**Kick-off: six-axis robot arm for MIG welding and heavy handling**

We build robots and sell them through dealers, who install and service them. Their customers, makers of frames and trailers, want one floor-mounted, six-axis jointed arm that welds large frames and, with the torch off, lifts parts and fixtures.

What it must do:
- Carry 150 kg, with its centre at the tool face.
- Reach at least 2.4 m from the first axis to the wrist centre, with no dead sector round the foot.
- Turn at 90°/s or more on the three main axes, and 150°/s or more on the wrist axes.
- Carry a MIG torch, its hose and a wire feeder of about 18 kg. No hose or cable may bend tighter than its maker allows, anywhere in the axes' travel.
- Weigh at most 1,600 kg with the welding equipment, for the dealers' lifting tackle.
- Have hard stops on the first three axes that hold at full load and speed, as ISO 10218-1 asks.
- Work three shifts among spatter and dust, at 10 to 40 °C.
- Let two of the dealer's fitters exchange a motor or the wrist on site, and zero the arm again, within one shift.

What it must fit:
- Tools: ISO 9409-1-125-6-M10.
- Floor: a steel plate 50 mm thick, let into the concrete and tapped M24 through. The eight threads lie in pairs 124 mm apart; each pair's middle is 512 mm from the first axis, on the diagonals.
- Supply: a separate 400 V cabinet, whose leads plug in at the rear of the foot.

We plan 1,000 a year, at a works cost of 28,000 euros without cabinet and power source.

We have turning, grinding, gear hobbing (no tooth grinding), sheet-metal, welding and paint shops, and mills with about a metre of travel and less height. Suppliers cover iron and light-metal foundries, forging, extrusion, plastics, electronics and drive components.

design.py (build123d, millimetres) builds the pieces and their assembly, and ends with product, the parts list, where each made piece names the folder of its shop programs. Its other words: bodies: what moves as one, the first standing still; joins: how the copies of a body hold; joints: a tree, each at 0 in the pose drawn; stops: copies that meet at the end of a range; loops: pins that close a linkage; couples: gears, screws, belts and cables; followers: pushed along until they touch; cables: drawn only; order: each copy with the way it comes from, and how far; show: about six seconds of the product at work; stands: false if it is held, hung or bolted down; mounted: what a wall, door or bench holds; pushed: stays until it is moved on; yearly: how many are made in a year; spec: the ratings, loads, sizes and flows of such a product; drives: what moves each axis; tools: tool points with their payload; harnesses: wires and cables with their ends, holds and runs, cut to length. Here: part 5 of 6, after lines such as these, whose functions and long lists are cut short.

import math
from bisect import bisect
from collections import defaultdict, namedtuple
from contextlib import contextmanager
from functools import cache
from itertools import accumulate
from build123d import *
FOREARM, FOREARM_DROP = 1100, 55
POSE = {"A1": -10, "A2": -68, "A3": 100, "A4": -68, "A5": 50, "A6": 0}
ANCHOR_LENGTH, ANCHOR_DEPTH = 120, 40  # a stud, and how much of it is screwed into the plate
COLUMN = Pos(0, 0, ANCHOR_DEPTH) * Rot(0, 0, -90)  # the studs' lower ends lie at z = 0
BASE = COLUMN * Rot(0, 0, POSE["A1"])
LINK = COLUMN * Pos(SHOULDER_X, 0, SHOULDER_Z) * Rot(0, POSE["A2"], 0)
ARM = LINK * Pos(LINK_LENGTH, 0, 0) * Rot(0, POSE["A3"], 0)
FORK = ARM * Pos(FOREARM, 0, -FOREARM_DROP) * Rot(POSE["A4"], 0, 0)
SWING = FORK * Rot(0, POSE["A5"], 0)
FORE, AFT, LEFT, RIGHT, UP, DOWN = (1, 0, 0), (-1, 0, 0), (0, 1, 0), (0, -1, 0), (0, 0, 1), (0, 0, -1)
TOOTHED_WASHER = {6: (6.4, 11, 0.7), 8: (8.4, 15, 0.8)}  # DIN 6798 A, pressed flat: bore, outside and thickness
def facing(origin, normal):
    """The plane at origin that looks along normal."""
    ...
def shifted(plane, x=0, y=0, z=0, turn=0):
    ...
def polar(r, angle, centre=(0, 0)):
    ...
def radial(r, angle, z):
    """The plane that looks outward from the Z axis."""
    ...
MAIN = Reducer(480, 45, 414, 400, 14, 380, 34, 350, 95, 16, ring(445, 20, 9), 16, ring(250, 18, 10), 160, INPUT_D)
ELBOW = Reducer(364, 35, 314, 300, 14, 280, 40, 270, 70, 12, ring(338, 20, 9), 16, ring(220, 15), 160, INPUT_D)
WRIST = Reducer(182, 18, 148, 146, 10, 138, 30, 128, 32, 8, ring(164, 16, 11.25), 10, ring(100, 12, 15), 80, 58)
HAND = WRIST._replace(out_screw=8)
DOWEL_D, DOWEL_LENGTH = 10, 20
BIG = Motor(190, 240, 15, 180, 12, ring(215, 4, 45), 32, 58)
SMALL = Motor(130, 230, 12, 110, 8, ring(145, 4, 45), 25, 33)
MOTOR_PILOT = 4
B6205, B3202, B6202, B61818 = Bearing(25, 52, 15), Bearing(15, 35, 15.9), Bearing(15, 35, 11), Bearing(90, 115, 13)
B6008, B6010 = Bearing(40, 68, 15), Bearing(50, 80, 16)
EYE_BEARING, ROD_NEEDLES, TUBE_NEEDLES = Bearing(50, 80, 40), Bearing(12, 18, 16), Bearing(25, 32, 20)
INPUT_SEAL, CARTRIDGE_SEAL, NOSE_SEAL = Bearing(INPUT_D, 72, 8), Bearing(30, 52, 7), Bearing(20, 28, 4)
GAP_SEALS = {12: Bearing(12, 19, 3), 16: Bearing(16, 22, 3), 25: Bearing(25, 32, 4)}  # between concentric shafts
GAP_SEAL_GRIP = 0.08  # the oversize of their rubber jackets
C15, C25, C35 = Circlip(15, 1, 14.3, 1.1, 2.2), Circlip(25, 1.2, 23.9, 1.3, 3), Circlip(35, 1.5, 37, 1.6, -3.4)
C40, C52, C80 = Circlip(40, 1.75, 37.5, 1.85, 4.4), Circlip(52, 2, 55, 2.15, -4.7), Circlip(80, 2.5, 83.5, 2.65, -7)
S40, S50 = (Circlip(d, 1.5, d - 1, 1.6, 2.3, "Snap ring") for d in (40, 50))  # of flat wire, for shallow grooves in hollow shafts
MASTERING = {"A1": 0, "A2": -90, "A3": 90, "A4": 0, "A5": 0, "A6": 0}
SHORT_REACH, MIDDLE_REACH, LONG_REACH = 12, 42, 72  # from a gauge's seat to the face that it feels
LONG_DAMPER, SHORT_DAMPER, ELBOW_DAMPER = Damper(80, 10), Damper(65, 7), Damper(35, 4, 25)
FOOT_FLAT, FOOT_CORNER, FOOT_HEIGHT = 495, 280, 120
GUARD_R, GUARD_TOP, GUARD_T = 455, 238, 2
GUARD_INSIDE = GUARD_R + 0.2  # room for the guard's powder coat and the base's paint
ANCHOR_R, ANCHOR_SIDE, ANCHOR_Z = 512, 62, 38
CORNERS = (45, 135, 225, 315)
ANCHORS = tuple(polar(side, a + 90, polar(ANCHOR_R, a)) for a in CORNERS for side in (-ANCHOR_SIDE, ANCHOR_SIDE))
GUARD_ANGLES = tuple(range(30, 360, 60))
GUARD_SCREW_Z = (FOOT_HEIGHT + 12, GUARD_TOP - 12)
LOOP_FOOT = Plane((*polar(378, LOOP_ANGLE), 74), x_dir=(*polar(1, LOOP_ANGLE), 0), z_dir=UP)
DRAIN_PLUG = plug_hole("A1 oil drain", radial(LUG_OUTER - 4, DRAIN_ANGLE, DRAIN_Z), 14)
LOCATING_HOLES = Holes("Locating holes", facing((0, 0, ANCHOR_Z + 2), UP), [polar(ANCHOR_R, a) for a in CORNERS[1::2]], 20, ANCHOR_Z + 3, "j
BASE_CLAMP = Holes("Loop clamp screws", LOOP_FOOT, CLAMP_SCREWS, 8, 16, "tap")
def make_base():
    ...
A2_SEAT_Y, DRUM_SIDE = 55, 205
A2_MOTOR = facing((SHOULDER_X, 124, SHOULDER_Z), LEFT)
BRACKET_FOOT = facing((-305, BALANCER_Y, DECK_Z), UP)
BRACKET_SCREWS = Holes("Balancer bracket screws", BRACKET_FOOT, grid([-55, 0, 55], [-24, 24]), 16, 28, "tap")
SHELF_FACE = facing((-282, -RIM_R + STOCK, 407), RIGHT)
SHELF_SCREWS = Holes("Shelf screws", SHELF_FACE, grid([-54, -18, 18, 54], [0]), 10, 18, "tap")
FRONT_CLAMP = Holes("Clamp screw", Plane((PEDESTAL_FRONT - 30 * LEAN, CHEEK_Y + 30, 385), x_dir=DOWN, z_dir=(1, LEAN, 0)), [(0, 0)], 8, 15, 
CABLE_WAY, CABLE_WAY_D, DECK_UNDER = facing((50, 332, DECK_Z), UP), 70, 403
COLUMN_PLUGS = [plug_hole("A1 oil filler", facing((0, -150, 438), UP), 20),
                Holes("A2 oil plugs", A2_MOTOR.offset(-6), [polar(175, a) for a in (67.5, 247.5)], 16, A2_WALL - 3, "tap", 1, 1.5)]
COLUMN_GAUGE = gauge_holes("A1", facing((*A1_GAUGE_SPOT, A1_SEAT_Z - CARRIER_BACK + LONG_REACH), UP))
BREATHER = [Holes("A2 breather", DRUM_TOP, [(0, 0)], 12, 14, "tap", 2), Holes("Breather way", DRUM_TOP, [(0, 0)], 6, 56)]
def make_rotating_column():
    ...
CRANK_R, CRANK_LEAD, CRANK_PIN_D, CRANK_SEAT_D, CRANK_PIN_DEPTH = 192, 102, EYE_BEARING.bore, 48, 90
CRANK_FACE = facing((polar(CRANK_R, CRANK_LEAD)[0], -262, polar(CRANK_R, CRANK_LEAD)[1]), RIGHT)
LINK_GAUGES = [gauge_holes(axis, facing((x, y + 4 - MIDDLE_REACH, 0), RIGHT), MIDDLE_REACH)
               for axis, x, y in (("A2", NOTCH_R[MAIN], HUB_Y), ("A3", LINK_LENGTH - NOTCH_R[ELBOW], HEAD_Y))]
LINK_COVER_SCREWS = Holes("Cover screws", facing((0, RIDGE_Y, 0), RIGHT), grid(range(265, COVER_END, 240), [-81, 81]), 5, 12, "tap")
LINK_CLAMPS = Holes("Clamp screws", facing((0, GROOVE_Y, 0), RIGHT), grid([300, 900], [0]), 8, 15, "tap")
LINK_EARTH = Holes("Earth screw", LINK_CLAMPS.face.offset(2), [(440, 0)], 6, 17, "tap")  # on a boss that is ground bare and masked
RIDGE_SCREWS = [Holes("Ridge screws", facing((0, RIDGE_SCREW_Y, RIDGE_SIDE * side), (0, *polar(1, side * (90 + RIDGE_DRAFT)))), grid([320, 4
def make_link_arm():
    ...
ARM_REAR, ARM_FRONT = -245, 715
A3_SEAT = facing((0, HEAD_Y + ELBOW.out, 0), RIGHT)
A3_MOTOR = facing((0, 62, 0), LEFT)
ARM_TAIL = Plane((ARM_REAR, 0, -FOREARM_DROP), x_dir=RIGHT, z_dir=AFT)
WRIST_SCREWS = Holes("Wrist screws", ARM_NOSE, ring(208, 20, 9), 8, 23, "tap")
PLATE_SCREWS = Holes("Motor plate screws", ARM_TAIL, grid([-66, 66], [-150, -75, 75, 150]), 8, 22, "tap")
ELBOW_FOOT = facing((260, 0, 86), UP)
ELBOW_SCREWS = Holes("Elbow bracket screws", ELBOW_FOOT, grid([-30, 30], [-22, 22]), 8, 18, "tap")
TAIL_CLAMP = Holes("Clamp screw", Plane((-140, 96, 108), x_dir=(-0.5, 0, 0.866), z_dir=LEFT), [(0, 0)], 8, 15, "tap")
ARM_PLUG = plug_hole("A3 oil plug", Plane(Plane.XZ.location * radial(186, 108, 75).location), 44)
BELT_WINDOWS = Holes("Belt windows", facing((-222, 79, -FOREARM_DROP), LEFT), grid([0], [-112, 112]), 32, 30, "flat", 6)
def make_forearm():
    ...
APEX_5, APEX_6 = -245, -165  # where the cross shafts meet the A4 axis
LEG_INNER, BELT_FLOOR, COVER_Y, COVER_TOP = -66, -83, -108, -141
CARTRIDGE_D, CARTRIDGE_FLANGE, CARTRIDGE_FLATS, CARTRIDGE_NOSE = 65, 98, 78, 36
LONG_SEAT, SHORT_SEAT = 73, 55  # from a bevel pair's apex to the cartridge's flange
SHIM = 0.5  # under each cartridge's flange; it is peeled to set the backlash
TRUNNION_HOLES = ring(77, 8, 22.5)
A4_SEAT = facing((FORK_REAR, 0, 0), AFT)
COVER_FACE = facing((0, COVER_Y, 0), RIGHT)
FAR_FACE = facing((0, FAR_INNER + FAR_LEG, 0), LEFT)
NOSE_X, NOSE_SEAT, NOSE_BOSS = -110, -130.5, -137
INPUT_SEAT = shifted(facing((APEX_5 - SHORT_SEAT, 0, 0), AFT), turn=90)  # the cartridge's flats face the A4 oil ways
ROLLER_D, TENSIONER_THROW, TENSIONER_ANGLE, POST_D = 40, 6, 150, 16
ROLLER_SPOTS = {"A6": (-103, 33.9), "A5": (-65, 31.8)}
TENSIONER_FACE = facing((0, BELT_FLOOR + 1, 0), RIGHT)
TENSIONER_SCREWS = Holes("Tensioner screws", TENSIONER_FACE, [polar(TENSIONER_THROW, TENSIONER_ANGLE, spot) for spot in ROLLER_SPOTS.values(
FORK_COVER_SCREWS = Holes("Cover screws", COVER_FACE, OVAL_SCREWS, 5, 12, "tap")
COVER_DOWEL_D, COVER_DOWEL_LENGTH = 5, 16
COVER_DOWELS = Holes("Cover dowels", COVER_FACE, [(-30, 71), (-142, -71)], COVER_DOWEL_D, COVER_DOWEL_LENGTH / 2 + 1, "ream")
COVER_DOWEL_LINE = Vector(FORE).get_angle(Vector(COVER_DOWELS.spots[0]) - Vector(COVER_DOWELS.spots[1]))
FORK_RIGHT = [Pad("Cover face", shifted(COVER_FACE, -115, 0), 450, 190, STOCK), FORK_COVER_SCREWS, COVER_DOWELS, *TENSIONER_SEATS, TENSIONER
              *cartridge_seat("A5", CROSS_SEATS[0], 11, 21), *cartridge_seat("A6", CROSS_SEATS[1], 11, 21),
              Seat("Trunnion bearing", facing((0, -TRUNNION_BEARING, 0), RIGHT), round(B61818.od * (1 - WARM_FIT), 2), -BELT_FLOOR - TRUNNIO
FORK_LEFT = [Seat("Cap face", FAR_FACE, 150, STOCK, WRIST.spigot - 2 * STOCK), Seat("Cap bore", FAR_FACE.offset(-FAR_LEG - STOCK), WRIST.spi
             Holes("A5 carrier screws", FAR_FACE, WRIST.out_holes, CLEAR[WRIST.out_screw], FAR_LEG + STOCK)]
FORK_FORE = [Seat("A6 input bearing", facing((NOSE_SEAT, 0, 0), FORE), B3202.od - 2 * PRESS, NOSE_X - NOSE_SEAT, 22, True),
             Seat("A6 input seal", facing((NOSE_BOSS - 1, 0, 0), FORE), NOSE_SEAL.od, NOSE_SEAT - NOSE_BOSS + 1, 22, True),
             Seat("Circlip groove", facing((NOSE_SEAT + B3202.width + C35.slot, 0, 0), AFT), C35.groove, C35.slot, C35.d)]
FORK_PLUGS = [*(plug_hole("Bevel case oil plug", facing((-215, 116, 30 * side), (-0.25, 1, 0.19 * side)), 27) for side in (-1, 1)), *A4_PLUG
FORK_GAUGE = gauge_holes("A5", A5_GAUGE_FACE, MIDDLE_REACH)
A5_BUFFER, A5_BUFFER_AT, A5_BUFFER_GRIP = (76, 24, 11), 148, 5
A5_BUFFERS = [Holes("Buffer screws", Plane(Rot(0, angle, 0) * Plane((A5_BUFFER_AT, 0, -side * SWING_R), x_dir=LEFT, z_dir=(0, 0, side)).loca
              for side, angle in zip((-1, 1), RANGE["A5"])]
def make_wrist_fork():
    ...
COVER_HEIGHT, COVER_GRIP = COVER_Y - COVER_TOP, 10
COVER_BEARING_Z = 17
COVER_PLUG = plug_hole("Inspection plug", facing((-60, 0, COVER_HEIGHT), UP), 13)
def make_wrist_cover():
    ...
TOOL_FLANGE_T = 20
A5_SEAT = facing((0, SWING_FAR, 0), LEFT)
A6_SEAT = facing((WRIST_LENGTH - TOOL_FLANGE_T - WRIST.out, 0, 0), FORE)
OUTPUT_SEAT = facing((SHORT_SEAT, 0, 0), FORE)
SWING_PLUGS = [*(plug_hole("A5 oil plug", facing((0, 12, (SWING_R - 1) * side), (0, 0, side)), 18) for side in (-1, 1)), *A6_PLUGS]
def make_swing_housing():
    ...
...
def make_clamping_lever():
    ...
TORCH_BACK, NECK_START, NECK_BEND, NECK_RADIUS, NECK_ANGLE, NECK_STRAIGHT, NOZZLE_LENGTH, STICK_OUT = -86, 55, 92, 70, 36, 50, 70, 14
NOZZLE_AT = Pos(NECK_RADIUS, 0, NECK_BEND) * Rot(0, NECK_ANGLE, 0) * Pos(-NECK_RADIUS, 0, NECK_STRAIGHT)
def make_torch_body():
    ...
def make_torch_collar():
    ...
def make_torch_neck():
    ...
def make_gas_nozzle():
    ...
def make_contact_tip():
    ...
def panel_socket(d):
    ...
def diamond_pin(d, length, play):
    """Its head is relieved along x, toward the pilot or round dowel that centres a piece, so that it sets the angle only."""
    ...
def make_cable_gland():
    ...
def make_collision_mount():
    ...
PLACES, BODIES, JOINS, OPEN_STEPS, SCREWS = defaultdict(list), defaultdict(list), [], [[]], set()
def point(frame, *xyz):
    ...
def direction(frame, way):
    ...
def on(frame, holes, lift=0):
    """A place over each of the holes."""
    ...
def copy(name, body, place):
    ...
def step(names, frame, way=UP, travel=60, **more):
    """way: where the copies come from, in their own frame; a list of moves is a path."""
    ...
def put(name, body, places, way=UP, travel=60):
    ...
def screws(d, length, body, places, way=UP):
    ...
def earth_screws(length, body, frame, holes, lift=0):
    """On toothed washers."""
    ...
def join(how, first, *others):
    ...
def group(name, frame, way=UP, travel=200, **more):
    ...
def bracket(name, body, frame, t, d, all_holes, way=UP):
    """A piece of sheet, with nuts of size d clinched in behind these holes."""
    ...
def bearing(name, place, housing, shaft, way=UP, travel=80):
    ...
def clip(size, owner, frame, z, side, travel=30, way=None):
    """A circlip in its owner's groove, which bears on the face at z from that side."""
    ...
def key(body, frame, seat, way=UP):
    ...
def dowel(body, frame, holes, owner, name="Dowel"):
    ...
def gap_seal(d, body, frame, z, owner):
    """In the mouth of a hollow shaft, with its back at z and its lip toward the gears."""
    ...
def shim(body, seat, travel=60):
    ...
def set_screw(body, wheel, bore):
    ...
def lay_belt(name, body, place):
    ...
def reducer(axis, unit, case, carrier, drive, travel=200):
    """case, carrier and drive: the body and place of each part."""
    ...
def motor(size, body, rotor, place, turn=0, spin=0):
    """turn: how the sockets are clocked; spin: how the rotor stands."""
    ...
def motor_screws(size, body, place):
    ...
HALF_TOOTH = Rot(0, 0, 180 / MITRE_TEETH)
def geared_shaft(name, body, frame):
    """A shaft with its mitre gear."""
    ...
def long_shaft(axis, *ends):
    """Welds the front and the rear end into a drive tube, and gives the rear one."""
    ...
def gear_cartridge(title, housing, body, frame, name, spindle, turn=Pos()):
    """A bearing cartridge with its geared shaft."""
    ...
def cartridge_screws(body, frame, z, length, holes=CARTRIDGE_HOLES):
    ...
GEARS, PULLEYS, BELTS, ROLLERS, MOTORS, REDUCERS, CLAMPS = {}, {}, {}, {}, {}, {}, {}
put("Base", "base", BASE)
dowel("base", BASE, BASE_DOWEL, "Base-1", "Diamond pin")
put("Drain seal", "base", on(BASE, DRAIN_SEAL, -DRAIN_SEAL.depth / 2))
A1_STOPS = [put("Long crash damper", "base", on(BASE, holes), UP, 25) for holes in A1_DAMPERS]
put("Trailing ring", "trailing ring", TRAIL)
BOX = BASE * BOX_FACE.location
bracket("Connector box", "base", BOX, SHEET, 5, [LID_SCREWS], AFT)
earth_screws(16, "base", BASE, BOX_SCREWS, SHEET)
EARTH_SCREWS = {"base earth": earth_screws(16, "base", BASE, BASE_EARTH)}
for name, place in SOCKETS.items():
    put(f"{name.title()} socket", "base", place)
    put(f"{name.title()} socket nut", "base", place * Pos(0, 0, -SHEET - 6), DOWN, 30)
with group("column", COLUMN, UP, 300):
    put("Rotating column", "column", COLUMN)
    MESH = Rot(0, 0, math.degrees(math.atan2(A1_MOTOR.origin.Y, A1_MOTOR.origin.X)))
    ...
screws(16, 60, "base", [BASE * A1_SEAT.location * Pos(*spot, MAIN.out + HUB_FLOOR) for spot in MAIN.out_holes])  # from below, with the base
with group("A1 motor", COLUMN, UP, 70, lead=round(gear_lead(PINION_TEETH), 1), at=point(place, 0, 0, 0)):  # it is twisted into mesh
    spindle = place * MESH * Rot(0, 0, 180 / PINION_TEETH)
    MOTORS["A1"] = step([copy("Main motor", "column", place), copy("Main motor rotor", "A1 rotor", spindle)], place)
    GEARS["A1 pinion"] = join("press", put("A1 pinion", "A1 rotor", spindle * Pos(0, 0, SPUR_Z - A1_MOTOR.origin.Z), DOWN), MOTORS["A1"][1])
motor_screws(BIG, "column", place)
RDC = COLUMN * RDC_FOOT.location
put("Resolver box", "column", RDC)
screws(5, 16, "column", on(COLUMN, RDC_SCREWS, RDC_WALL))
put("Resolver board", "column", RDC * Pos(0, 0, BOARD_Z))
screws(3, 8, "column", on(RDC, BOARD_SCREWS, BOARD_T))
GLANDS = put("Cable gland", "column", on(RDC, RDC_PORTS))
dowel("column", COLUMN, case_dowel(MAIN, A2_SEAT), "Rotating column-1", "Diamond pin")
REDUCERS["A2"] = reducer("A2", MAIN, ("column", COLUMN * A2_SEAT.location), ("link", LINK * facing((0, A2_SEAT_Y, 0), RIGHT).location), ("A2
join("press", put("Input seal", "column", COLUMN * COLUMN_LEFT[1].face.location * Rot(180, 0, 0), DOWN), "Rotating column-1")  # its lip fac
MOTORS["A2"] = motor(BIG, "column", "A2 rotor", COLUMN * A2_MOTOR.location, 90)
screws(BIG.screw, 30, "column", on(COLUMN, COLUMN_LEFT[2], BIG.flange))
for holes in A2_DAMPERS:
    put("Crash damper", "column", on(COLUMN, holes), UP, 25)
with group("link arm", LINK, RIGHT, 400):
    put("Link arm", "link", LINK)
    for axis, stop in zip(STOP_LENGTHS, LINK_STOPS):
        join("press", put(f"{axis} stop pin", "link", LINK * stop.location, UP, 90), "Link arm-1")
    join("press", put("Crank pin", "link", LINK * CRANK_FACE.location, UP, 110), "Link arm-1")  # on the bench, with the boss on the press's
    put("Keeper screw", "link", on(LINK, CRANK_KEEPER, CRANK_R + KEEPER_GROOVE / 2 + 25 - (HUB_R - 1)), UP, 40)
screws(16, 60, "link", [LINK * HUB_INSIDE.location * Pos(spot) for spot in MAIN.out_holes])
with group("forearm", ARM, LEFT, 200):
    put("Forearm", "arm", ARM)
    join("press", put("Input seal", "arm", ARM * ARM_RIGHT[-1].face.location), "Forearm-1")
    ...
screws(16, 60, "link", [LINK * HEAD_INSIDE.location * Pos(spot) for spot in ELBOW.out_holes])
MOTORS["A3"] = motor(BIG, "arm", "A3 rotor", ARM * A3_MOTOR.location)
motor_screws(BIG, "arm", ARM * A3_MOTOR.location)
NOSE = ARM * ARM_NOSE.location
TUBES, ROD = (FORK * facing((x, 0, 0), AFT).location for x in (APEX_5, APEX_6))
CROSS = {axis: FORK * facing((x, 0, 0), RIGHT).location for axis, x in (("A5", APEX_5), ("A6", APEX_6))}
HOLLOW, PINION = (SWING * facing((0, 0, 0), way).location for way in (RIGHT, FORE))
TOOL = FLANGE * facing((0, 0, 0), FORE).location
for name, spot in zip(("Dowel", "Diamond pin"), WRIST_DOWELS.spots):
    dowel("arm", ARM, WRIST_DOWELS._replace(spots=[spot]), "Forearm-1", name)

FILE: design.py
with group("wrist", ARM, FORE, 100):
    put("Wrist fork", "fork", FORK)
    for holes in A5_BUFFERS:
        put("A5 buffer", "fork", FORK * holes.face.location)
        screws(5, 12, "fork", on(FORK, holes, A5_BUFFER_GRIP))
    shim("fork", FORK * INPUT_SEAT.location)
    join("press", put("Nose seal", "fork", FORK * facing((NOSE_SEAT - 1, 0, 0), AFT).location, DOWN), "Wrist fork-1")
    outer, inner = bearing("Bearing 3202", FORK * FORK_FORE[0].face.location, "fork", "A6 shaft")
    join("press", outer, "Wrist fork-1")
    clip(C35, "Wrist fork-1", FORK * FORK_FORE[0].face.location, B3202.width, 1)
    with group("A6 input", ROD, UP, 260):
        shaft, GEARS["A6 in"] = geared_shaft("A6 input shaft", "A6 shaft", ROD)
        clip(C25, shaft, ROD, GEAR_BACK, 1, 140)
    join("press", inner, shaft)
    clip(C15, shaft, ROD, NOSE_BEARING - B3202.width, -1)
    INPUT = FORK * INPUT_SEAT.offset(-SHORT_SEAT).location
    with group("A5 input", INPUT, UP, 120):
        shaft, GEARS["A5 in"] = gear_cartridge("A5 gear", "Short cartridge", "fork", INPUT, "A5 gear shaft", "A5 shaft", Rot(0, 0, -90))
        clip(C25, shaft, INPUT, GEAR_BACK + B6205.width, 1, 140)
    cartridge_screws("fork", INPUT, SHORT_END - 4, 16)
    REDUCERS["A4"] = reducer("A4", WRIST, ("fork", FORK * A4_SEAT.location), ("arm", ARM * Pos(FOREARM, 0, -FOREARM_DROP) * A4_SEAT.location), ("A4 shaft", FORK * A4_SEAT.location))
    put("Wrist housing", "arm", NOSE, DOWN, 150)
    A4_RING = NOSE * facing((0, 0, -6), DOWN).location
    put("Clamp ring", "arm", A4_RING)
    screws(WRIST.out_screw, 40, "arm", [A4_RING * Pos(*spot, CLAMP_RING_T) for spot in WRIST.out_holes])
    with group("A4 input", TUBES, UP, 150):
        shaft = put("A4 input sleeve", "A4 shaft", TUBES)
        join("press", put("Tube bearing", "A4 shaft", TUBES * Pos(0, 0, TUBE_NEEDLES_Z)), shaft)
        gap_seal(SHAFT_D, "A4 shaft", TUBES, TUBE_SEAL_Z, shaft)
        key("A4 shaft", TUBES, SLEEVE_KEY)
    join("glue", shaft, REDUCERS["A4"][2])  # retaining compound; the key carries the torque, and the sleeve stays with its reducer
    join("press", put("Input seal", "arm", NOSE * Pos(0, 0, -6), DOWN), "Wrist housing-1")

    with group("swing", FORK, FORE, 260):
        put("Swing housing", "swing", SWING)
        shim("swing", SWING * OUTPUT_SEAT.location, 120)
        with group("A6 pinion", PINION, UP, 160):
            shaft, GEARS["A6 out"] = gear_cartridge("A6 pinion", "Short cartridge", "swing", PINION, "A6 pinion shaft", "A6 input")
            clip(C25, shaft, PINION, GEAR_BACK + B6205.width, 1, 120)
            key("A6 input", PINION, PINION_KEYS[1])
        cartridge_screws("swing", PINION, SHORT_END - 4, 16)
        REDUCERS["A6"] = reducer("A6", HAND, ("swing", SWING * A6_SEAT.location), ("flange", TOOL * Pos(0, 0, -TOOL_FLANGE_T - WRIST.out)), ("A6 input", SWING * A6_SEAT.location))
        join("press", shaft, REDUCERS["A6"][2])
        REDUCERS["A5"] = reducer("A5", WRIST, ("swing", SWING * A5_SEAT.location), ("fork", FORK * A5_SEAT.location), ("A5 input", SWING * A5_SEAT.location))
    outer, inner = bearing("Bearing 61818", FORK * FORK_RIGHT[-1].face.location, "fork", "swing")
    join("press", outer, "Wrist fork-1")
    with group("trunnion", HOLLOW, UP, 120):
        shaft, GEARS["A6 hollow"] = gear_cartridge("hollow", "Trunnion", "swing", HOLLOW, "Hollow shaft", "A6 hollow shaft", HALF_TOOTH)
        key("A6 hollow shaft", HOLLOW * HALF_TOOTH, HOLLOW_KEYS[1])
    join("press", inner, "Trunnion-1")
    cartridge_screws("swing", HOLLOW, CARTRIDGE_END - 6, 25, TRUNNION_HOLES)
    PULLEYS["A6 hollow"] = put("Plain pulley 25", "A6 hollow shaft", HOLLOW * HALF_TOOTH * Pos(0, 0, INNER_PULLEY))
    clip(C25, shaft, HOLLOW, INNER_PULLEY + PULLEY_WIDTH, 1)
    for axis, seat, wheel, gap in (("A6", CROSS_KEYS[1], INNER_PULLEY, INNER_PULLEY + PULLEY_WIDTH), ("A5", CROSS_KEYS[2], OUTER_PULLEY, INNER_PULLEY)):
        body, place = f"{axis} cross shaft", CROSS[axis] * HALF_TOOTH
        shim("fork", CROSS[axis] * Pos(0, 0, LONG_SEAT))
        with group(f"{axis} cross", place, UP, 120):
            shaft, GEARS[f"{axis} cross"] = gear_cartridge(f"{axis} cross", "Long cartridge", "fork", CROSS[axis], "Cross shaft", body, HALF_TOOTH)
            if gap < wheel:
                put("Long spacer", body, place * Pos(0, 0, gap))
            key(body, place, seat)
        cartridge_screws("fork", CROSS[axis], CARTRIDGE_END - LONG_SUNK, 16)
        PULLEYS[f"{axis} cross"] = put("Pulley 25", body, place * Pos(0, 0, wheel))
        if gap > wheel:
            put("Long spacer", body, place * Pos(0, 0, gap))
        clip(C25, shaft, place, OUTER_PULLEY + PULLEY_WIDTH, 1)
    with group("A5 input shaft", HOLLOW, DOWN, 270):
        shaft = put("A5 input shaft", "A5 input", HOLLOW)
        key("A5 input", HOLLOW, A5_INPUT_KEYS[0])
    key("A5 input", HOLLOW, A5_INPUT_KEYS[1])
    PULLEYS["A5 input"] = put("Pulley 15", "A5 input", HOLLOW * Pos(0, 0, OUTER_PULLEY))
    set_screw("A5 input", HOLLOW * Pos(0, 0, OUTER_PULLEY), THIN_D)
    for (axis, spot), foot, rise, length in zip(ROLLER_SPOTS.items(), on(FORK, TENSIONER_SCREWS), (0, TENSIONER_LENGTH), (30, 50)):
        BELTS[f"{axis} wrist"] = lay_belt(f"{axis} wrist belt", "fork", CROSS[axis] * Pos(0, 0, INNER_PULLEY + rise))
        if rise:
            put("Tensioner post", "fork", foot)
        ROLLERS[axis] = FORK * shifted(TENSIONER_FACE, *spot, rise, TENSIONER_ANGLE).location
        step([copy("Tensioner hub", "fork", ROLLERS[axis]), copy("Tensioner roller", f"{axis} roller", ROLLERS[axis])], ROLLERS[axis])
        screws(8, length, "fork", foot * Pos(0, 0, rise + TENSIONER_LENGTH - CLAMP_SUNK))
    outer, inner = bearing("Bearing 6202", HOLLOW * Pos(0, 0, COVER_BEARING_Z - COVER_Y), "fork", "A5 input")
    join("press", shaft, REDUCERS["A5"][2], PULLEYS["A5 input"], inner)
    for name, place in zip(("Cover dowel", "Cover diamond pin"), on(FORK, COVER_DOWELS, -COVER_DOWEL_LENGTH / 2)):
        join("press", "Wrist fork-1", put(name, "fork", place * Rot(0, 0, COVER_DOWEL_LINE)))
    put("Wrist cover", "fork", FORK * COVER_FACE.location)  # its bearing floats, so that it lifts off for a change of belts
    screws(5, 20, "fork", on(FORK, FORK_COVER_SCREWS, COVER_GRIP))
    put("A5 cap", "fork", FORK * FAR_FACE.location)
    put("Clamp ring", "fork", FORK * FAR_FACE.offset(CAP_T).location)
    screws(WRIST.out_screw, 55, "fork", on(FORK, FORK_LEFT[2], CAP_T + CLAMP_RING_T))
    put("Tool flange", "flange", TOOL)
    screws(8, 25, "flange", [TOOL * Pos(*spot, -8.5) for spot in HAND.out_holes])
for place, (x, y) in zip(on(ARM, WRIST_SCREWS, HOUSING_GRIP), WRIST_SCREWS.spots):  # each is laid into its open flute
    screws(8, 30, "arm", place, [(0, 0, 52), (x, y, 0)])

# the long shafts with their pulleys, belts and motor plate are built on a bench, and plugged in from the tail; then come the three wrist motors
TAIL = ARM * ARM_TAIL.location
BRIDGE = TAIL * facing((0, 0, 0), DOWN).location
with group("shaft pack", TAIL, UP, 1100):
    put("Bearing bridge", "arm", BRIDGE)
    with group("A4 shaft", TUBES, DOWN, 100):
        a4_end = long_shaft("A4", "splined", "pulley")
        clip(S50, a4_end, TUBES, *A4_RINGS[0], 60, UP)
        outer, inner = bearing("Bearing 6010", TUBES * Pos(0, 0, A4_BEARING_Z), "arm", "A4 shaft")
        join("press", inner, a4_end)
        clip(S50, a4_end, TUBES, *A4_RINGS[1], 60)
    join("press", outer, "Bearing bridge-1")
    clip(C80, "Bearing bridge-1", BRIDGE, BRIDGE_CLIP, 1, 900)
    with group("A5 shaft", TUBES, UP, 1100):
        a5_end = long_shaft("A5", "socket", "pulley")
    for axis, seat, z in (("A4", A4_PULLEY_KEY, A4_PULLEY_Z), ("A5", A5_PULLEY_KEY, A5_PULLEY_Z)):
        key(f"{axis} shaft", TUBES, seat, [(0, 0, 8), (70, 0, 0)])
        PULLEYS[f"{axis} shaft"] = put(f"Pulley {seat.d}", f"{axis} shaft", TUBES * Pos(0, 0, z), UP, 80)
        set_screw(f"{axis} shaft", TUBES * Pos(0, 0, z), seat.d)
        if axis == "A4":
            clip(S50, a4_end, TUBES, *A4_RINGS[2], 60)
    for axis, front in (("A4", A4_PULLEY_X), ("A5", A5_PULLEY_X)):
        BELTS[axis] = lay_belt("Motor belt", "arm", TAIL * Pos(0, 0, ARM_REAR - front) * Rot(0, 0, math.copysign(90, MOTOR_SPOTS[axis])))
    clip(S40, a5_end, TUBES, A5_BEARING_Z, -1, 30, UP)
    with group("motor plate", TAIL, UP, 60):
        put("Motor plate", "arm", TAIL)
        outer, inner = bearing("Bearing 6008", TUBES * Pos(0, 0, A5_BEARING_Z), "arm", "A5 shaft", DOWN)  # it locates the A5 shaft, whose splines float
        join("press", outer, "Motor plate-1")
    join("press", inner, a5_end)
    screws(BRIDGE_SCREWS.d, 20, "arm", [TAIL * Pos(*spot, PLATE_T - MOTOR_PILOT - 1 - BRIDGE_SUNK) for spot in BRIDGE_SCREWS.spots])
    with group("A6 shaft", TUBES, UP, 1100):
        long_shaft("A6", "socket", "splined")
screws(8, 35, "arm", on(ARM, PLATE_SCREWS, PLATE_T - 9))
for axis, front in (("A4", A4_PULLEY_X), ("A5", A5_PULLEY_X), ("A6", None)):
    place, body = TAIL * Pos(0, MOTOR_SPOTS[axis], PLATE_T), f"{axis} rotor" if front else "A6 shaft"
    spin = 0 if front else POSE["A4"]
    spindle = ARM * facing((STUB_X, 0, MOTOR_SPOTS[axis] - FOREARM_DROP), FORE).location * Rot(0, 0, spin)
    with group(f"{axis} motor", place, UP, 120):
        MOTORS[axis] = motor(SMALL, "arm", body, place, 180, 180 - spin)
        with group(f"{axis} stub", spindle):
            shaft = put(f"{axis} motor stub" if front else "A6 coupling", body, spindle)
            key(body, spindle, stub(0)[1][0])
        join("glue", shaft, MOTORS[axis][1])  # retaining compound; the key carries the torque
        if front:
            clip(C25, shaft, spindle, front - STUB_X - PULLEY_WIDTH, -1, 60, UP)
            key(body, spindle, stub(front)[1][1])
            PULLEYS[f"{axis} motor"] = put("Motor pulley 25", body, spindle * Pos(0, 0, front - STUB_X - PULLEY_WIDTH))
            clip(C25, shaft, spindle, front - STUB_X, 1)
    motor_screws(SMALL, "arm", place)

# the balancer is slid onto the crank pin without pressure, swung down into its bracket and pinned, and then charged through its filling valve
put("Balancer bracket", "column", COLUMN * BRACKET_FOOT.location)
put("Bracket bolt", "column", on(COLUMN, BRACKET_SCREWS, FOOT_T), UP, 65)
EYE_Z = balancer_length(POSE["A2"])
PISTON_Z = EYE_Z - EYE_NECK - ROD_LENGTH
HEAD = BALANCER * Pos(0, 0, HEAD_START)
PIVOT_AT = COLUMN * facing(PIVOT, RIGHT).location
put("Eye washer", "link", LINK * CRANK_FACE.location)
with group("balancer", COLUMN, RIGHT, 250, turn={"at": point(BALANCER, 0, 0, EYE_Z), "axis": direction(COLUMN, LEFT), "angle": 14}):
    put("Balancer head", "cylinder", HEAD)
    with group("gland", HEAD, DOWN, 90):
        put("Rod gland", "cylinder", HEAD * Pos(0, 0, GLAND_SHOULDER))
        put("O ring 60", "cylinder", HEAD * Pos(0, 0, GLAND_SHOULDER + 7.3))
        put("Rod seal", "cylinder", HEAD * Pos(0, 0, GLAND_SHOULDER + 13))
        put("Rod wiper", "cylinder", HEAD * Pos(0, 0, GLAND_SHOULDER + WIPER_Z))
    join("press", "Rod gland-1", "Balancer head-1")
    with group("piston", HEAD, DOWN, 520):
        put("Piston", "rod", BALANCER * Pos(0, 0, PISTON_Z - PISTON_LENGTH))
        put("Piston seal", "rod", BALANCER * facing((0, 0, PISTON_Z - PISTON_LENGTH + 23), DOWN).location)
        join("snap", "Piston seal-1", "Piston-1")
        with group("piston rod", HEAD):
            put("Piston rod", "rod", BALANCER * Pos(0, 0, PISTON_Z))
            put("O ring 28", "rod", BALANCER * Pos(0, 0, PISTON_Z - 4.2), DOWN)
    with group("tube", HEAD, DOWN, 300):
        put("Cylinder tube", "cylinder", BALANCER * Pos(0, 0, TUBE_START))
        put("O ring 80", "cylinder", BALANCER * Pos(0, 0, TUBE_START + TUBE_LENGTH - 3.8))
    put("Balancer foot", "cylinder", BALANCER, DOWN)
    for side in (FORE, AFT):
        join("press", put("Pivot bush", "cylinder", BALANCER * facing((0, 0, 0), side).offset(BLOCK / 2 - 41).location), "Balancer foot-1")
    put("Tie rod", "cylinder", [HEAD * Pos(*spot, HEAD_T + 14) for spot in TIE_SPOTS], UP, TIE_LENGTH + 15)
    put("Tie rod nut", "cylinder", [HEAD * Pos(*spot, HEAD_T) for spot in TIE_SPOTS])
    EYE = BALANCER * Plane((EYE_WIDTH / 2, 0, EYE_Z), x_dir=UP, z_dir=AFT).location
    put("Rod eye", "rod", EYE, FORE)
    outer, inner = bearing("Eye bearing", EYE * Pos(0, 0, EYE_SHOULDER), "rod", "link")
    join("press", outer, "Rod eye-1")
    put("Accumulator", "cylinder", on(HEAD, HEAD_CUTS[-1]))
    put("Filling valve", "cylinder", on(HEAD, HEAD_GALLERIES[2]))
    put("Pressure gauge", "cylinder", on(HEAD, HEAD_GALLERIES[3]))
put("Eye retainer", "link", LINK * CRANK_FACE.offset(RETAINER_Z).location)
screws(RETAINER_SCREW.d, 30, "link", LINK * CRANK_FACE.offset(RETAINER_Z + RETAINER_T).location)
put("Pivot pin", "column", PIVOT_AT, UP, 180)
for side in (1, -1):
    clip(C40, "Pivot pin-1", PIVOT_AT, side * CHEEK_OUTER, side)

# plugs: all gears run in oil
for body, frame, holes in [("base", BASE, DRAIN_PLUG), *(("column", COLUMN, h) for h in COLUMN_PLUGS), ("arm", ARM, ARM_PLUG), *(("fork", FORK, h) for h in FORK_PLUGS),
                           ("fork", FORK * COVER_FACE.location, COVER_PLUG), *(("swing", SWING, h) for h in SWING_PLUGS)]:
    put("Oil plug", body, on(frame, holes), UP, 20)
put("Breather", "column", on(COLUMN, BREATHER[0]), UP, 20)
join("press", "Forearm-1", *put("Window cap", "arm", on(ARM, BELT_WINDOWS), UP, 20))
for name, body, frame, holes in [("Long mastering gauge", "column", COLUMN, COLUMN_GAUGE), *(("Mastering gauge", "link", LINK, h) for h in LINK_GAUGES),
                                 ("Short mastering gauge", "arm", NOSE, HOUSING_GAUGE), ("Mastering gauge", "fork", FORK, FORK_GAUGE)]:
    put(name, body, on(frame, holes[0]), UP, LONG_REACH if body == "column" else MIDDLE_REACH)

# conduit clamps and hose rail; a clamp's two shells are drawn as one, but are really closed after the cables are laid
ELBOW_AT = ARM * ELBOW_FOOT.location
CLAMPS["floor"] = put("Loop clamp", "base", BASE * LOOP_FOOT.location, [(0, 0, 90), (200, 0, 0)])
screws(8, 55, "base", on(BASE, BASE_CLAMP, LOOP_CLAMP_HEIGHT - CLAMP_SUNK), [(0, 0, 90), (250, 0, 0)])

CLAMPS["hanger"] = put("Loop clamp", "column", HANGER * HANGER_CLAMP.face.location, [(0, 0, 30), (25, 0, 0), (0, 0, 230)])
screws(8, 55, "column", on(HANGER, HANGER_CLAMP, LOOP_CLAMP_HEIGHT - CLAMP_SUNK))
join("snap", put("Split grommet", "column", COLUMN * CABLE_WAY.location), "Rotating column-1")
with group("conduit holders", ELBOW_AT, UP, 60):
    bracket("Elbow bracket", "arm", ELBOW_AT, PLATE, 8, [ELBOW_RAIL])
    put("Hose stay", "arm", ELBOW_AT * TAB.offset(-2 * PLATE).location, DOWN)
    for (name, size), place in zip(ELBOW_HOLDERS.items(), on(ELBOW_AT, HOLDER_SCREWS)):
        CLAMPS[name] = put(f"Conduit holder {size.bore}", "arm", place * Rot(0, 0, size.turn))
        screws(8, 20, "arm", place * facing((0, 0, -2 * PLATE), DOWN).location)
screws(8, 16, "arm", on(ARM, ELBOW_SCREWS, PLATE))
TWINS = {"front": ("column", CONDUIT_CLAMP, *on(COLUMN, FRONT_CLAMP)),
         **{name: ("link", CONDUIT_CLAMP, place * Rot(0, 0, 90)) for name, place in zip(("low", "high"), on(LINK, LINK_CLAMPS))},
         "tail": ("arm", CABLE_CLAMP, *on(ARM, TAIL_CLAMP))}
for name, (body, size, place) in TWINS.items():
    CLAMPS[name] = put("Conduit clamp" if size is CONDUIT_CLAMP else "Cable clamp", body, place, [(0, 0, 3), (0, 100, 0)] if name == "front" else UP, 80)
    screws(8, size.height + 4, body, place * Pos(0, 0, size.height - CLAMP_SUNK))
EARTH_SCREWS["link earth"] = earth_screws(12, "link", LINK, LINK_EARTH)
put("Rail stay", "arm", ARM * facing(STAY_AT, LEFT).location)
screws(8, 45, "arm", ARM * facing(STAY_AT - Vector(0, 2 * LUG_HALF, 0), RIGHT).location)
with group("hose rail", ARM, LEFT, 20):
    put("Hose rail", "arm", ARM * RAIL)
    for name, spot in zip(("Hose guide", "Hose holder"), GUIDE_SPOTS):
        put(name, "arm", ARM * RAIL * Pos(*spot))
        screws(8, 12, "arm", ARM * RAIL * facing((*spot, -RAIL_T), DOWN).location)
screws(8, 16, "arm", [ARM * facing(p + Vector(0, RAIL_T, 0), LEFT).location for p in RAIL_FIXINGS])

# covers, once the cable set is laid
for side, way, turned_over, angles in (("left", LEFT, Pos(), GUARD_ANGLES[:3]), ("right", RIGHT, Pos(0, 0, FOOT_HEIGHT + GUARD_TOP) * Rot(180, 0, 0), GUARD_ANGLES[3:])):
    with group(f"{side} guard", BASE, way, 500):
        put("Guard ring", "base", BASE * Rot(0, 0, angles[0] - GUARD_ANGLES[0]))
        put("Cable guard", "base", BASE * turned_over, LEFT)
        for angle in angles:
            screws(6, 8, "base", BASE * radial(GUARD_INSIDE + GUARD_T, angle, GUARD_SCREW_Z[1]).location)
    for angle in angles:
        screws(6, 12, "base", BASE * radial(GUARD_INSIDE + GUARD_T, angle, GUARD_SCREW_Z[0]).location)
put("Link cover", "link", LINK * LINK_COVER_SCREWS.face.location)
screws(5, 12, "link", on(LINK, LINK_COVER_SCREWS, SHEET))
for holes in RIDGE_SCREWS:  # they close the threads for a user's hose holders
    put("Ridge screw", "link", on(LINK, holes), UP, 25)
put("Resolver lid", "column", RDC * Pos(0, 0, RDC_HEIGHT))
screws(4, 12, "column", on(RDC, RDC_LID_SCREWS, SHEET))
put("Connector lid", "base", BOX * Pos(0, 0, BOX_HEIGHT), AFT)
screws(5, 8, "base", on(BOX, LID_SCREWS, SHEET))

# on site: anchors, wire feeder and torch
ANCHOR_STUDS = []  # class 8.8, set in the floor plate with thread locker; their nuts are of class 8, and are tightened crosswise to 640 N m
for angle, pair in zip(CORNERS, zip(ANCHORS[::2], ANCHORS[1::2])):
    way = [(0, 0, 90), (*polar(150, angle), 0)]
    ANCHOR_STUDS += put("Anchor stud", "base", [BASE * Pos(*spot, ANCHOR_LENGTH - ANCHOR_DEPTH) for spot in pair], UP, ANCHOR_LENGTH + 10)
    for name, z in (("Anchor washer", ANCHOR_Z), ("Anchor nut", ANCHOR_Z + 4)):
        put(name, "base", [BASE * Pos(*spot, z) for spot in pair], way)
join("press", "Base-1", *put("Locating pin", "base", on(BASE, LOCATING_HOLES, -LOCATING_HOLES.face.origin.Z)))
SHELF = COLUMN * Pos(SHELF_FACE.origin) * Pos(0, 0, SHELF_TOP)
FEEDER = SHELF * FEEDER_AT
PANEL = FEEDER * FEEDER_FRONT.location
REMOTE = FEEDER * REMOTE_AT.location
with group("shelf", SHELF, RIGHT, 60):
    put("Feeder shelf", "column", SHELF)
    gussets = [SHELF * Plane((x - PLATE / 2, -PLATE, -PLATE), x_dir=RIGHT, z_dir=FORE).location for x in (-GUSSET_X, GUSSET_X)]
    join("weld", "Feeder shelf-1", *put("Shelf gusset", "column", gussets, LEFT, 100))
screws(10, 20, "column", on(COLUMN, SHELF_SCREWS, PLATE))
with group("wire feeder", FEEDER):
    put("Wire feeder", "column", FEEDER)
    put("Feeder panel", "column", PANEL)
    put("Bend guard", "column", PANEL * Pos(*FEEDER_OUTLET, OUTLET_LENGTH))
    screws(4, 12, "column", on(FEEDER, FEEDER_THREADS[1], 4))
    put("Remote cradle", "column", REMOTE)
    screws(6, 30, "column", on(FEEDER, FEEDER_THREADS[2], 20))
    put("Remote control", "column", REMOTE * Pos(0, 0, 36), UP, 80)
    for pivot in REMOTE_PIVOTS:
        put("Clamping lever", "column", REMOTE * Pos(0, 0, 36) * shifted(pivot.face, z=12, turn=90 + 90 * pivot.face.z_dir.Y).location, UP, 35)
screws(8, 16, "column", [FEEDER * facing((*spot, -PLATE), DOWN).location for spot in FEEDER_SCREWS])
dowel("flange", TOOL, TOOL_DOWEL, "Tool flange-1")
MOUNT = TOOL * Pos(0, 0, ADAPTER_T + INSULATOR_LENGTH + SENSOR_LENGTH)
with group("torch mount", TOOL):
    put("Torch insulator", "flange", TOOL * Pos(0, 0, ADAPTER_T))
    put("Collision mount", "flange", MOUNT * Pos(0, 0, -SENSOR_LENGTH))
    put("Washer M6", "flange", on(TOOL * Pos(0, 0, ADAPTER_T), WASHER_SEATS, -WASHER_SEATS.depth))
    screws(6, 30, "flange", on(TOOL * Pos(0, 0, ADAPTER_T), WASHER_SEATS, WASHER_T - WASHER_SEATS.depth))
    put("Torch adapter", "flange", TOOL, DOWN)
    screws(6, 30, "flange", [TOOL * facing((*spot, 1), DOWN).location for spot in INSULATOR_HOLES])
screws(10, 20, "flange", on(TOOL, TOOL_SCREWS, ADAPTER_T - 10))
bracket("Torch bracket", "flange", MOUNT, PLATE, 6, [JAW_SCREWS])
screws(5, 12, "flange", [MOUNT * Pos(*spot, PLATE) for spot in BRACKET_HOLES])
JAW = MOUNT * JAW_FACE.location
TORCH = JAW * Plane((0, 0, JAW_HEIGHT + JAW_GAP), x_dir=FORE, z_dir=LEFT).location
put("Torch jaw", "flange", JAW)
step([copy("Torch body", "flange", TORCH), *(copy("Torch collar", "flange", TORCH * Pos(0, 0, z)) for z in (TORCH_BACK, -36)), copy("Torch neck", "flange", TORCH),
      copy("Gas nozzle", "flange", TORCH * NOZZLE_AT), copy("Contact tip", "flange", TORCH * NOZZLE_AT)], JAW)
put("Torch jaw", "flange", JAW * Pos(0, 0, 2 * (JAW_HEIGHT + JAW_GAP)) * Rot(0, 180, 0), DOWN)
screws(6, 65, "flange", on(MOUNT, JAW_SCREWS, 2 * (JAW_HEIGHT + JAW_GAP)))


def placed(name, piece):
    return [place * piece for place in PLACES[name]]


if __name__ == "__main__":
    assembly = Compound(children=[
        *placed("Base", make_base()),  # Base
        *placed("Drain seal", make_drain_seal()),  # Drain seal
        *placed("Long crash damper", crash_damper(LONG_DAMPER)),  # Long crash damper
        *placed("Crash damper", crash_damper(SHORT_DAMPER)),  # Crash damper
        *placed("Trailing ring", make_trailing_ring()),  # Trailing ring
        *placed("Loop clamp", make_loop_clamp()),  # Loop clamp
        *placed("Cable guard", make_cable_guard()),  # Cable guard
        *placed("Connector box", make_connector_box()),  # Connector box
        *placed("Clinch nut M5", clinch_nut(5)),  # Clinch nut M5
        *placed("Motor socket", panel_socket(50)),  # Motor socket
        *placed("Motor socket nut", nut(50, 60, 6)),  # Motor socket nut
        *placed("Data socket", panel_socket(25)),  # Data socket
        *placed("Data socket nut", nut(25, 30, 6)),  # Data socket nut
        *placed("Guard ring", make_guard_ring()),  # Guard ring
        *placed("Rotating column", make_rotating_column()),  # Rotating column
        *placed("A1 reducer case", reducer_case(MAIN)),  # A1 reducer case
        *placed("A1 reducer carrier", make_a1_reducer_carrier()),  # A1 reducer carrier
        *placed("A1 reducer input", make_a1_reducer_input()),  # A1 reducer input
        *placed("O ring 400", o_ring(400)),  # O ring 400
        *placed("A1 centre gear", make_a1_centre_gear()),  # A1 centre gear
        *placed("A1 stop dog", make_a1_stop_dog()),  # A1 stop dog
        *placed("Loop hanger", make_loop_hanger()),  # Loop hanger
        *placed("Clinch nut M8", clinch_nut(8)),  # Clinch nut M8
        *placed("Main motor", motor_case(BIG)),  # Main motor
        *placed("Main motor rotor", motor_rotor(BIG)),  # Main motor rotor
        *placed("A1 pinion", make_a1_pinion()),  # A1 pinion
        *placed("Resolver box", make_resolver_box()),  # Resolver box
        *placed("Resolver board", make_resolver_board()),  # Resolver board
        *placed("Cable gland", make_cable_gland()),  # Cable gland
        *placed("A2 reducer case", notched_case(MAIN, -MASTERING["A2"])),  # A2 reducer case
        *placed("A2 reducer carrier", reducer_carrier(MAIN)),  # A2 reducer carrier
        *placed("A2 reducer input", main_input(A2_MOTOR.origin.Y - A2_SEAT_Y)),  # A2 reducer input
        *placed("Input seal", lip_seal(INPUT_SEAL)),  # Input seal
        *placed("Buffer", crash_damper(ELBOW_DAMPER)),  # Buffer
        *placed("Link arm", make_link_arm()),  # Link arm
        *placed("A2 stop pin", make_a2_stop_pin()),  # A2 stop pin
        *placed("A3 stop pin", make_a3_stop_pin()),  # A3 stop pin
        *placed("Forearm", make_forearm()),  # Forearm
        *placed("A3 reducer case", notched_case(ELBOW, 180 + MASTERING["A3"])),  # A3 reducer case
        *placed("A3 reducer carrier", reducer_carrier(ELBOW)),  # A3 reducer carrier
        *placed("A3 reducer input", main_input(A3_MOTOR.origin.Y - A3_SEAT.origin.Y)),  # A3 reducer input
        *placed("O ring 300", o_ring(300)),  # O ring 300
        *placed("Wrist fork", make_wrist_fork()),  # Wrist fork
        *placed("A5 buffer", buffer_block(A5_BUFFER, A5_BUFFERS[0], A5_BUFFER_GRIP)),  # A5 buffer
        *placed("Cartridge shim", sleeve(CARTRIDGE_D + 0.2, CARTRIDGE_FLATS, SHIM)),  # Cartridge shim
        *placed("Bearing 3202 outer ring", outer_ring(B3202)),  # Bearing 3202 outer ring
        *placed("Bearing 3202 inner ring", inner_ring(B3202)),  # Bearing 3202 inner ring
        *placed("A6 input shaft", make_a6_input_shaft()),  # A6 input shaft
        *placed("Parallel key", parallel_key(KEYS[SHAFT_D])),  # Parallel key
        *placed("Wide key", parallel_key(KEYS[SLEEVE_D])),  # Wide key
        *placed("Narrow key", parallel_key(KEYS[THIN_D])),  # Narrow key
        *placed("Mitre gear", mitre_gear()),  # Mitre gear
        *placed("Left mitre gear", mitre_gear()),  # Left mitre gear
        *placed("Circlip 25", circlip(C25)),  # Circlip 25
        *placed("Circlip 15", circlip(C15)),  # Circlip 15
        *placed("Circlip 35", circlip(C35)),  # Circlip 35
        *placed("Short cartridge", make_short_cartridge()),  # Short cartridge
        *placed("Bearing 6205 outer ring", outer_ring(B6205)),  # Bearing 6205 outer ring
        *placed("Bearing 6205 inner ring", inner_ring(B6205)),  # Bearing 6205 inner ring
        *placed("Circlip 52", circlip(C52)),  # Circlip 52
        *placed("Circlip 80", circlip(C80)),  # Circlip 80
        *placed("A4 reducer case", reducer_case(WRIST)),  # A4 reducer case
        *placed("A4 reducer carrier", reducer_carrier(WRIST)),  # A4 reducer carrier
        *placed("A4 reducer input", wrist_input(SLEEVE_D)),  # A4 reducer input
        *placed("O ring 146", o_ring(146)),  # O ring 146
        *placed("Wrist housing", make_wrist_housing()),  # Wrist housing
        *placed("Clamp ring", make_clamp_ring()),  # Clamp ring
        *placed("A4 drive tube", make_a4_drive_tube()),  # A4 drive tube
        *placed("A4 splined end", make_a4_splined_end()),  # A4 splined end
        *placed("A4 pulley end", make_a4_pulley_end()),  # A4 pulley end
        *placed("A5 drive tube", make_a5_drive_tube()),  # A5 drive tube
        *placed("A5 socket end", make_a5_socket_end()),  # A5 socket end
        *placed("A5 pulley end", make_a5_pulley_end()),  # A5 pulley end
        *placed("A6 drive tube", make_a6_drive_tube()),  # A6 drive tube
        *placed("A6 socket end", make_a6_socket_end()),  # A6 socket end
        *placed("A6 splined end", make_a6_splined_end()),  # A6 splined end
        *placed("Tube bearing", sleeve(SHAFT_D + 0.03, TUBE_NEEDLES.od, TUBE_NEEDLES.width)),  # Tube bearing
        *placed("Cartridge seal", lip_seal(CARTRIDGE_SEAL)),  # Cartridge seal
        *placed("Nose seal", lip_seal(NOSE_SEAL, GAP_SEAL_GRIP)),  # Nose seal
        *placed("Gap seal 12", lip_seal(GAP_SEALS[12], GAP_SEAL_GRIP)),  # Gap seal 12
        *placed("Gap seal 16", lip_seal(GAP_SEALS[16], GAP_SEAL_GRIP)),  # Gap seal 16
        *placed("Gap seal 25", lip_seal(GAP_SEALS[25], GAP_SEAL_GRIP)),  # Gap seal 25
        *placed("A5 gear shaft", make_a5_gear_shaft()),  # A5 gear shaft
        *placed("A4 input sleeve", make_a4_input_sleeve()),  # A4 input sleeve
        *placed("Rod bearing", sleeve(JOURNAL_D + 0.03, ROD_NEEDLES.od, ROD_NEEDLES.width)),  # Rod bearing
        *placed("Swing housing", make_swing_housing()),  # Swing housing
        *placed("A6 pinion shaft", make_a6_pinion_shaft()),  # A6 pinion shaft
        *placed("A6 reducer case", make_a6_reducer_case()),  # A6 reducer case
        *placed("A6 reducer carrier", reducer_carrier(HAND)),  # A6 reducer carrier
        *placed("A6 reducer input", wrist_input(SHAFT_D)),  # A6 reducer input
        *placed("A5 reducer case", reducer_case(WRIST)),  # A5 reducer case
        *placed("A5 reducer carrier", reducer_carrier(WRIST)),  # A5 reducer carrier
        *placed("A5 reducer input", wrist_input(SHAFT_D)),  # A5 reducer input
        *placed("Bearing 61818 outer ring", outer_ring(B61818)),  # Bearing 61818 outer ring
        *placed("Bearing 61818 inner ring", inner_ring(B61818)),  # Bearing 61818 inner ring
        *placed("Trunnion", make_trunnion()),  # Trunnion
        *placed("Bearing bridge", make_bearing_bridge()),  # Bearing bridge
        *placed("Bearing spacer", make_bearing_spacer()),  # Bearing spacer
        *placed("Hollow shaft", make_hollow_shaft()),  # Hollow shaft
        *placed("Pulley spacer", make_pulley_spacer()),  # Pulley spacer
        *placed("Plain pulley 25", pulley(WRIST_TEETH, SHAFT_D, False)),  # Plain pulley 25
        *placed("Long cartridge", make_long_cartridge()),  # Long cartridge
        *placed("Cross shaft", make_cross_shaft()),  # Cross shaft
        *placed("Pulley 25", pulley(WRIST_TEETH, SHAFT_D, True)),  # Pulley 25
        *placed("Long spacer", make_long_spacer()),  # Long spacer
        *placed("A5 input shaft", make_a5_input_shaft()),  # A5 input shaft
        *placed("Pulley 15", pulley(WRIST_TEETH, THIN_D, False, 1)),  # Pulley 15
        *placed("Set screw", make_set_screw()),  # Set screw
        *placed("A6 wrist belt", belt(WRIST_TEETH, -APEX_6, ROLLER_SPOTS["A6"])),  # A6 wrist belt
        *placed("Tensioner hub", make_tensioner_hub()),  # Tensioner hub
        *placed("Tensioner roller", make_tensioner_roller()),  # Tensioner roller
        *placed("Tensioner post", make_tensioner_post()),  # Tensioner post
        *placed("A5 wrist belt", belt(WRIST_TEETH, -APEX_5, ROLLER_SPOTS["A5"])),  # A5 wrist belt
        *placed("Bearing 6202 outer ring", outer_ring(B6202)),  # Bearing 6202 outer ring
        *placed("Bearing 6202 inner ring", inner_ring(B6202)),  # Bearing 6202 inner ring
        *placed("Wrist cover", make_wrist_cover()),  # Wrist cover

        *placed("Cover dowel", pin(COVER_DOWEL_D, 0, COVER_DOWEL_LENGTH)),  # Cover dowel
        *placed("Cover diamond pin", diamond_pin(COVER_DOWEL_D, COVER_DOWEL_LENGTH, 0.07)),  # Cover diamond pin
        *placed("A5 cap", make_a5_cap()),  # A5 cap
        *placed("Tool flange", make_tool_flange()),  # Tool flange
        *placed("Bearing 6008 outer ring", outer_ring(B6008)),  # Bearing 6008 outer ring
        *placed("Bearing 6008 inner ring", inner_ring(B6008)),  # Bearing 6008 inner ring
        *placed("Bearing 6010 outer ring", outer_ring(B6010)),  # Bearing 6010 outer ring
        *placed("Bearing 6010 inner ring", inner_ring(B6010)),  # Bearing 6010 inner ring
        *placed("Pulley 40", pulley(TAIL_TEETH, A5_TUBE.d, True)),  # Pulley 40
        *placed("Pulley 50", pulley(TAIL_TEETH, A4_TUBE.d, True)),  # Pulley 50
        *placed("Motor pulley 25", pulley(TAIL_TEETH, SHAFT_D, False)),  # Motor pulley 25
        *placed("Motor belt", belt(TAIL_TEETH, MOTOR_PITCH)),  # Motor belt
        *placed("Motor plate", make_motor_plate()),  # Motor plate
        *placed("Wrist motor", motor_case(SMALL)),  # Wrist motor
        *placed("Wrist motor rotor", motor_rotor(SMALL)),  # Wrist motor rotor
        *placed("A4 motor stub", make_a4_motor_stub()),  # A4 motor stub
        *placed("A5 motor stub", make_a5_motor_stub()),  # A5 motor stub
        *placed("A6 coupling", make_a6_coupling()),  # A6 coupling
        *placed("Balancer bracket", make_balancer_bracket()),  # Balancer bracket
        *placed("Bracket bolt", make_bracket_bolt()),  # Bracket bolt
        *placed("Balancer head", make_balancer_head()),  # Balancer head
        *placed("Rod gland", make_rod_gland()),  # Rod gland
        *placed("O ring 60", o_ring(60)),  # O ring 60
        *placed("Rod seal", cup_seal(ROD_D, 50)),  # Rod seal
        *placed("Rod wiper", make_rod_wiper()),  # Rod wiper
        *placed("Piston", make_piston()),  # Piston
        *placed("Piston seal", cup_seal(60, CYLINDER_BORE)),  # Piston seal
        *placed("Piston rod", make_piston_rod()),  # Piston rod
        *placed("O ring 28", o_ring(28)),  # O ring 28
        *placed("Cylinder tube", make_cylinder_tube()),  # Cylinder tube
        *placed("O ring 80", o_ring(80)),  # O ring 80
        *placed("Balancer foot", make_balancer_foot()),  # Balancer foot
        *placed("Pivot bush", sleeve(PIVOT_D, PIVOT_D + 4, 40)),  # Pivot bush
        *placed("Tie rod", pin(12, -TIE_LENGTH, 0)),  # Tie rod
        *placed("Tie rod nut", nut(12, 18, 10.8)),  # Tie rod nut
        *placed("Rod eye", make_rod_eye()),  # Rod eye
        *placed("Eye bearing outer ring", outer_ring(EYE_BEARING)),  # Eye bearing outer ring
        *placed("Eye bearing inner ring", inner_ring(EYE_BEARING)),  # Eye bearing inner ring
        *placed("Eye washer", sleeve(CRANK_PIN_D + 0.2, 62, EYE_WASHER)),  # Eye washer
        *placed("Accumulator", make_accumulator()),  # Accumulator
        *placed("Filling valve", make_filling_valve()),  # Filling valve
        *placed("Pressure gauge", make_pressure_gauge()),  # Pressure gauge
        *placed("Crank pin", make_crank_pin()),  # Crank pin
        *placed("Eye retainer", make_eye_retainer()),  # Eye retainer
        *placed("Keeper screw", make_keeper_screw()),  # Keeper screw
        *placed("Pivot pin", make_pivot_pin()),  # Pivot pin
        *placed("Circlip 40", circlip(C40)),  # Circlip 40
        *placed("Snap ring 40", circlip(S40)),  # Snap ring 40
        *placed("Snap ring 50", circlip(S50)),  # Snap ring 50
        *placed("Oil plug", make_oil_plug()),  # Oil plug
        *placed("Breather", make_breather()),  # Breather
        *placed("Window cap", make_window_cap()),  # Window cap
        *placed("Mastering gauge", mastering_gauge(MIDDLE_REACH)),  # Mastering gauge
        *placed("Long mastering gauge", mastering_gauge(LONG_REACH)),  # Long mastering gauge
        *placed("Short mastering gauge", mastering_gauge(SHORT_REACH)),  # Short mastering gauge
        *placed("Split grommet", make_split_grommet()),  # Split grommet
        *placed("Elbow bracket", make_elbow_bracket()),  # Elbow bracket
        *placed("Conduit clamp", twin_clamp(CONDUIT_CLAMP)),  # Conduit clamp
        *placed("Conduit holder 35", conduit_holder(ELBOW_HOLDERS["thin"])),  # Conduit holder 35
        *placed("Conduit holder 48", conduit_holder(ELBOW_HOLDERS["thick"])),  # Conduit holder 48
        *placed("Hose stay", make_hose_stay()),  # Hose stay
        *placed("Cable clamp", twin_clamp(CABLE_CLAMP)),  # Cable clamp
        *placed("Rail stay", make_rail_stay()),  # Rail stay
        *placed("Hose rail", make_hose_rail()),  # Hose rail
        *placed("Hose guide", hose_guide(104, 45, 75)),  # Hose guide
        *placed("Hose holder", hose_guide(116, 100, 64)),  # Hose holder
        *placed("Link cover", make_link_cover()),  # Link cover
        *placed("Ridge screw", cap_screw(8, 10)),  # Ridge screw
        *placed("Resolver lid", make_resolver_lid()),  # Resolver lid
        *placed("Connector lid", make_connector_lid()),  # Connector lid
        *placed("Anchor stud", pin(24, -ANCHOR_LENGTH, 0)),  # Anchor stud
        *placed("Locating pin", pin(LOCATING_HOLES.d, 0, 50)),  # Locating pin
        *placed("Anchor washer", sleeve(25, 44, 4)),  # Anchor washer
        *placed("Anchor nut", nut(24, 36, 21.5)),  # Anchor nut
        *placed("Feeder shelf", make_feeder_shelf()),  # Feeder shelf
        *placed("Shelf gusset", make_shelf_gusset()),  # Shelf gusset
        *placed("Wire feeder", make_wire_feeder()),  # Wire feeder
        *placed("Feeder panel", make_feeder_panel()),  # Feeder panel
        *placed("Bend guard", make_bend_guard()),  # Bend guard
        *placed("Remote cradle", make_remote_cradle()),  # Remote cradle
        *placed("Remote control", make_remote_control()),  # Remote control
        *placed("Clamping lever", make_clamping_lever()),  # Clamping lever
        *placed("Dowel", pin(DOWEL_D, 0, DOWEL_LENGTH)),  # Dowel
        *placed("Diamond pin", diamond_pin(DOWEL_D, DOWEL_LENGTH, 0.1)),  # Diamond pin
        *placed("Torch insulator", make_torch_insulator()),  # Torch insulator
        *placed("Collision mount", make_collision_mount()),  # Collision mount
        *placed("Washer M6", sleeve(6.4, 12, WASHER_T)),  # Washer M6
        *placed("Toothed washer M6", sleeve(*TOOTHED_WASHER[6])),  # Toothed washer M6
        *placed("Toothed washer M8", sleeve(*TOOTHED_WASHER[8])),  # Toothed washer M8
        *placed("Torch adapter", make_torch_adapter()),  # Torch adapter
        *placed("Torch bracket", make_torch_bracket()),  # Torch bracket
        *placed("Clinch nut M6", clinch_nut(6)),  # Clinch nut M6
        *placed("Torch jaw", make_torch_jaw()),  # Torch jaw
        *placed("Torch body", make_torch_body()),  # Torch body
        *placed("Torch collar", make_torch_collar()),  # Torch collar
        *placed("Torch neck", make_torch_neck()),  # Torch neck
        *placed("Gas nozzle", make_gas_nozzle()),  # Gas nozzle
        *placed("Contact tip", make_contact_tip()),  # Contact tip
        *placed("Screw M3x8", cap_screw(3, 8)),  # Screw M3x8
        *placed("Screw M4x12", cap_screw(4, 12)),  # Screw M4x12
        *placed("Screw M5x8", cap_screw(5, 8)),  # Screw M5x8
        *placed("Screw M5x12", cap_screw(5, 12)),  # Screw M5x12
        *placed("Screw M5x16", cap_screw(5, 16)),  # Screw M5x16
        *placed("Screw M5x20", cap_screw(5, 20)),  # Screw M5x20
        *placed("Screw M5x25", cap_screw(5, 25)),  # Screw M5x25
        *placed("Screw M6x8", cap_screw(6, 8)),  # Screw M6x8
        *placed("Screw M6x12", cap_screw(6, 12)),  # Screw M6x12
        *placed("Screw M6x20", cap_screw(6, 20)),  # Screw M6x20
        *placed("Screw M6x30", cap_screw(6, 30)),  # Screw M6x30
        *placed("Screw M6x65", cap_screw(6, 65)),  # Screw M6x65
        *placed("Screw M8x12", cap_screw(8, 12)),  # Screw M8x12
        *placed("Screw M8x16", cap_screw(8, 16)),  # Screw M8x16
        *placed("Screw M8x20", cap_screw(8, 20)),  # Screw M8x20
        *placed("Screw M8x25", cap_screw(8, 25)),  # Screw M8x25
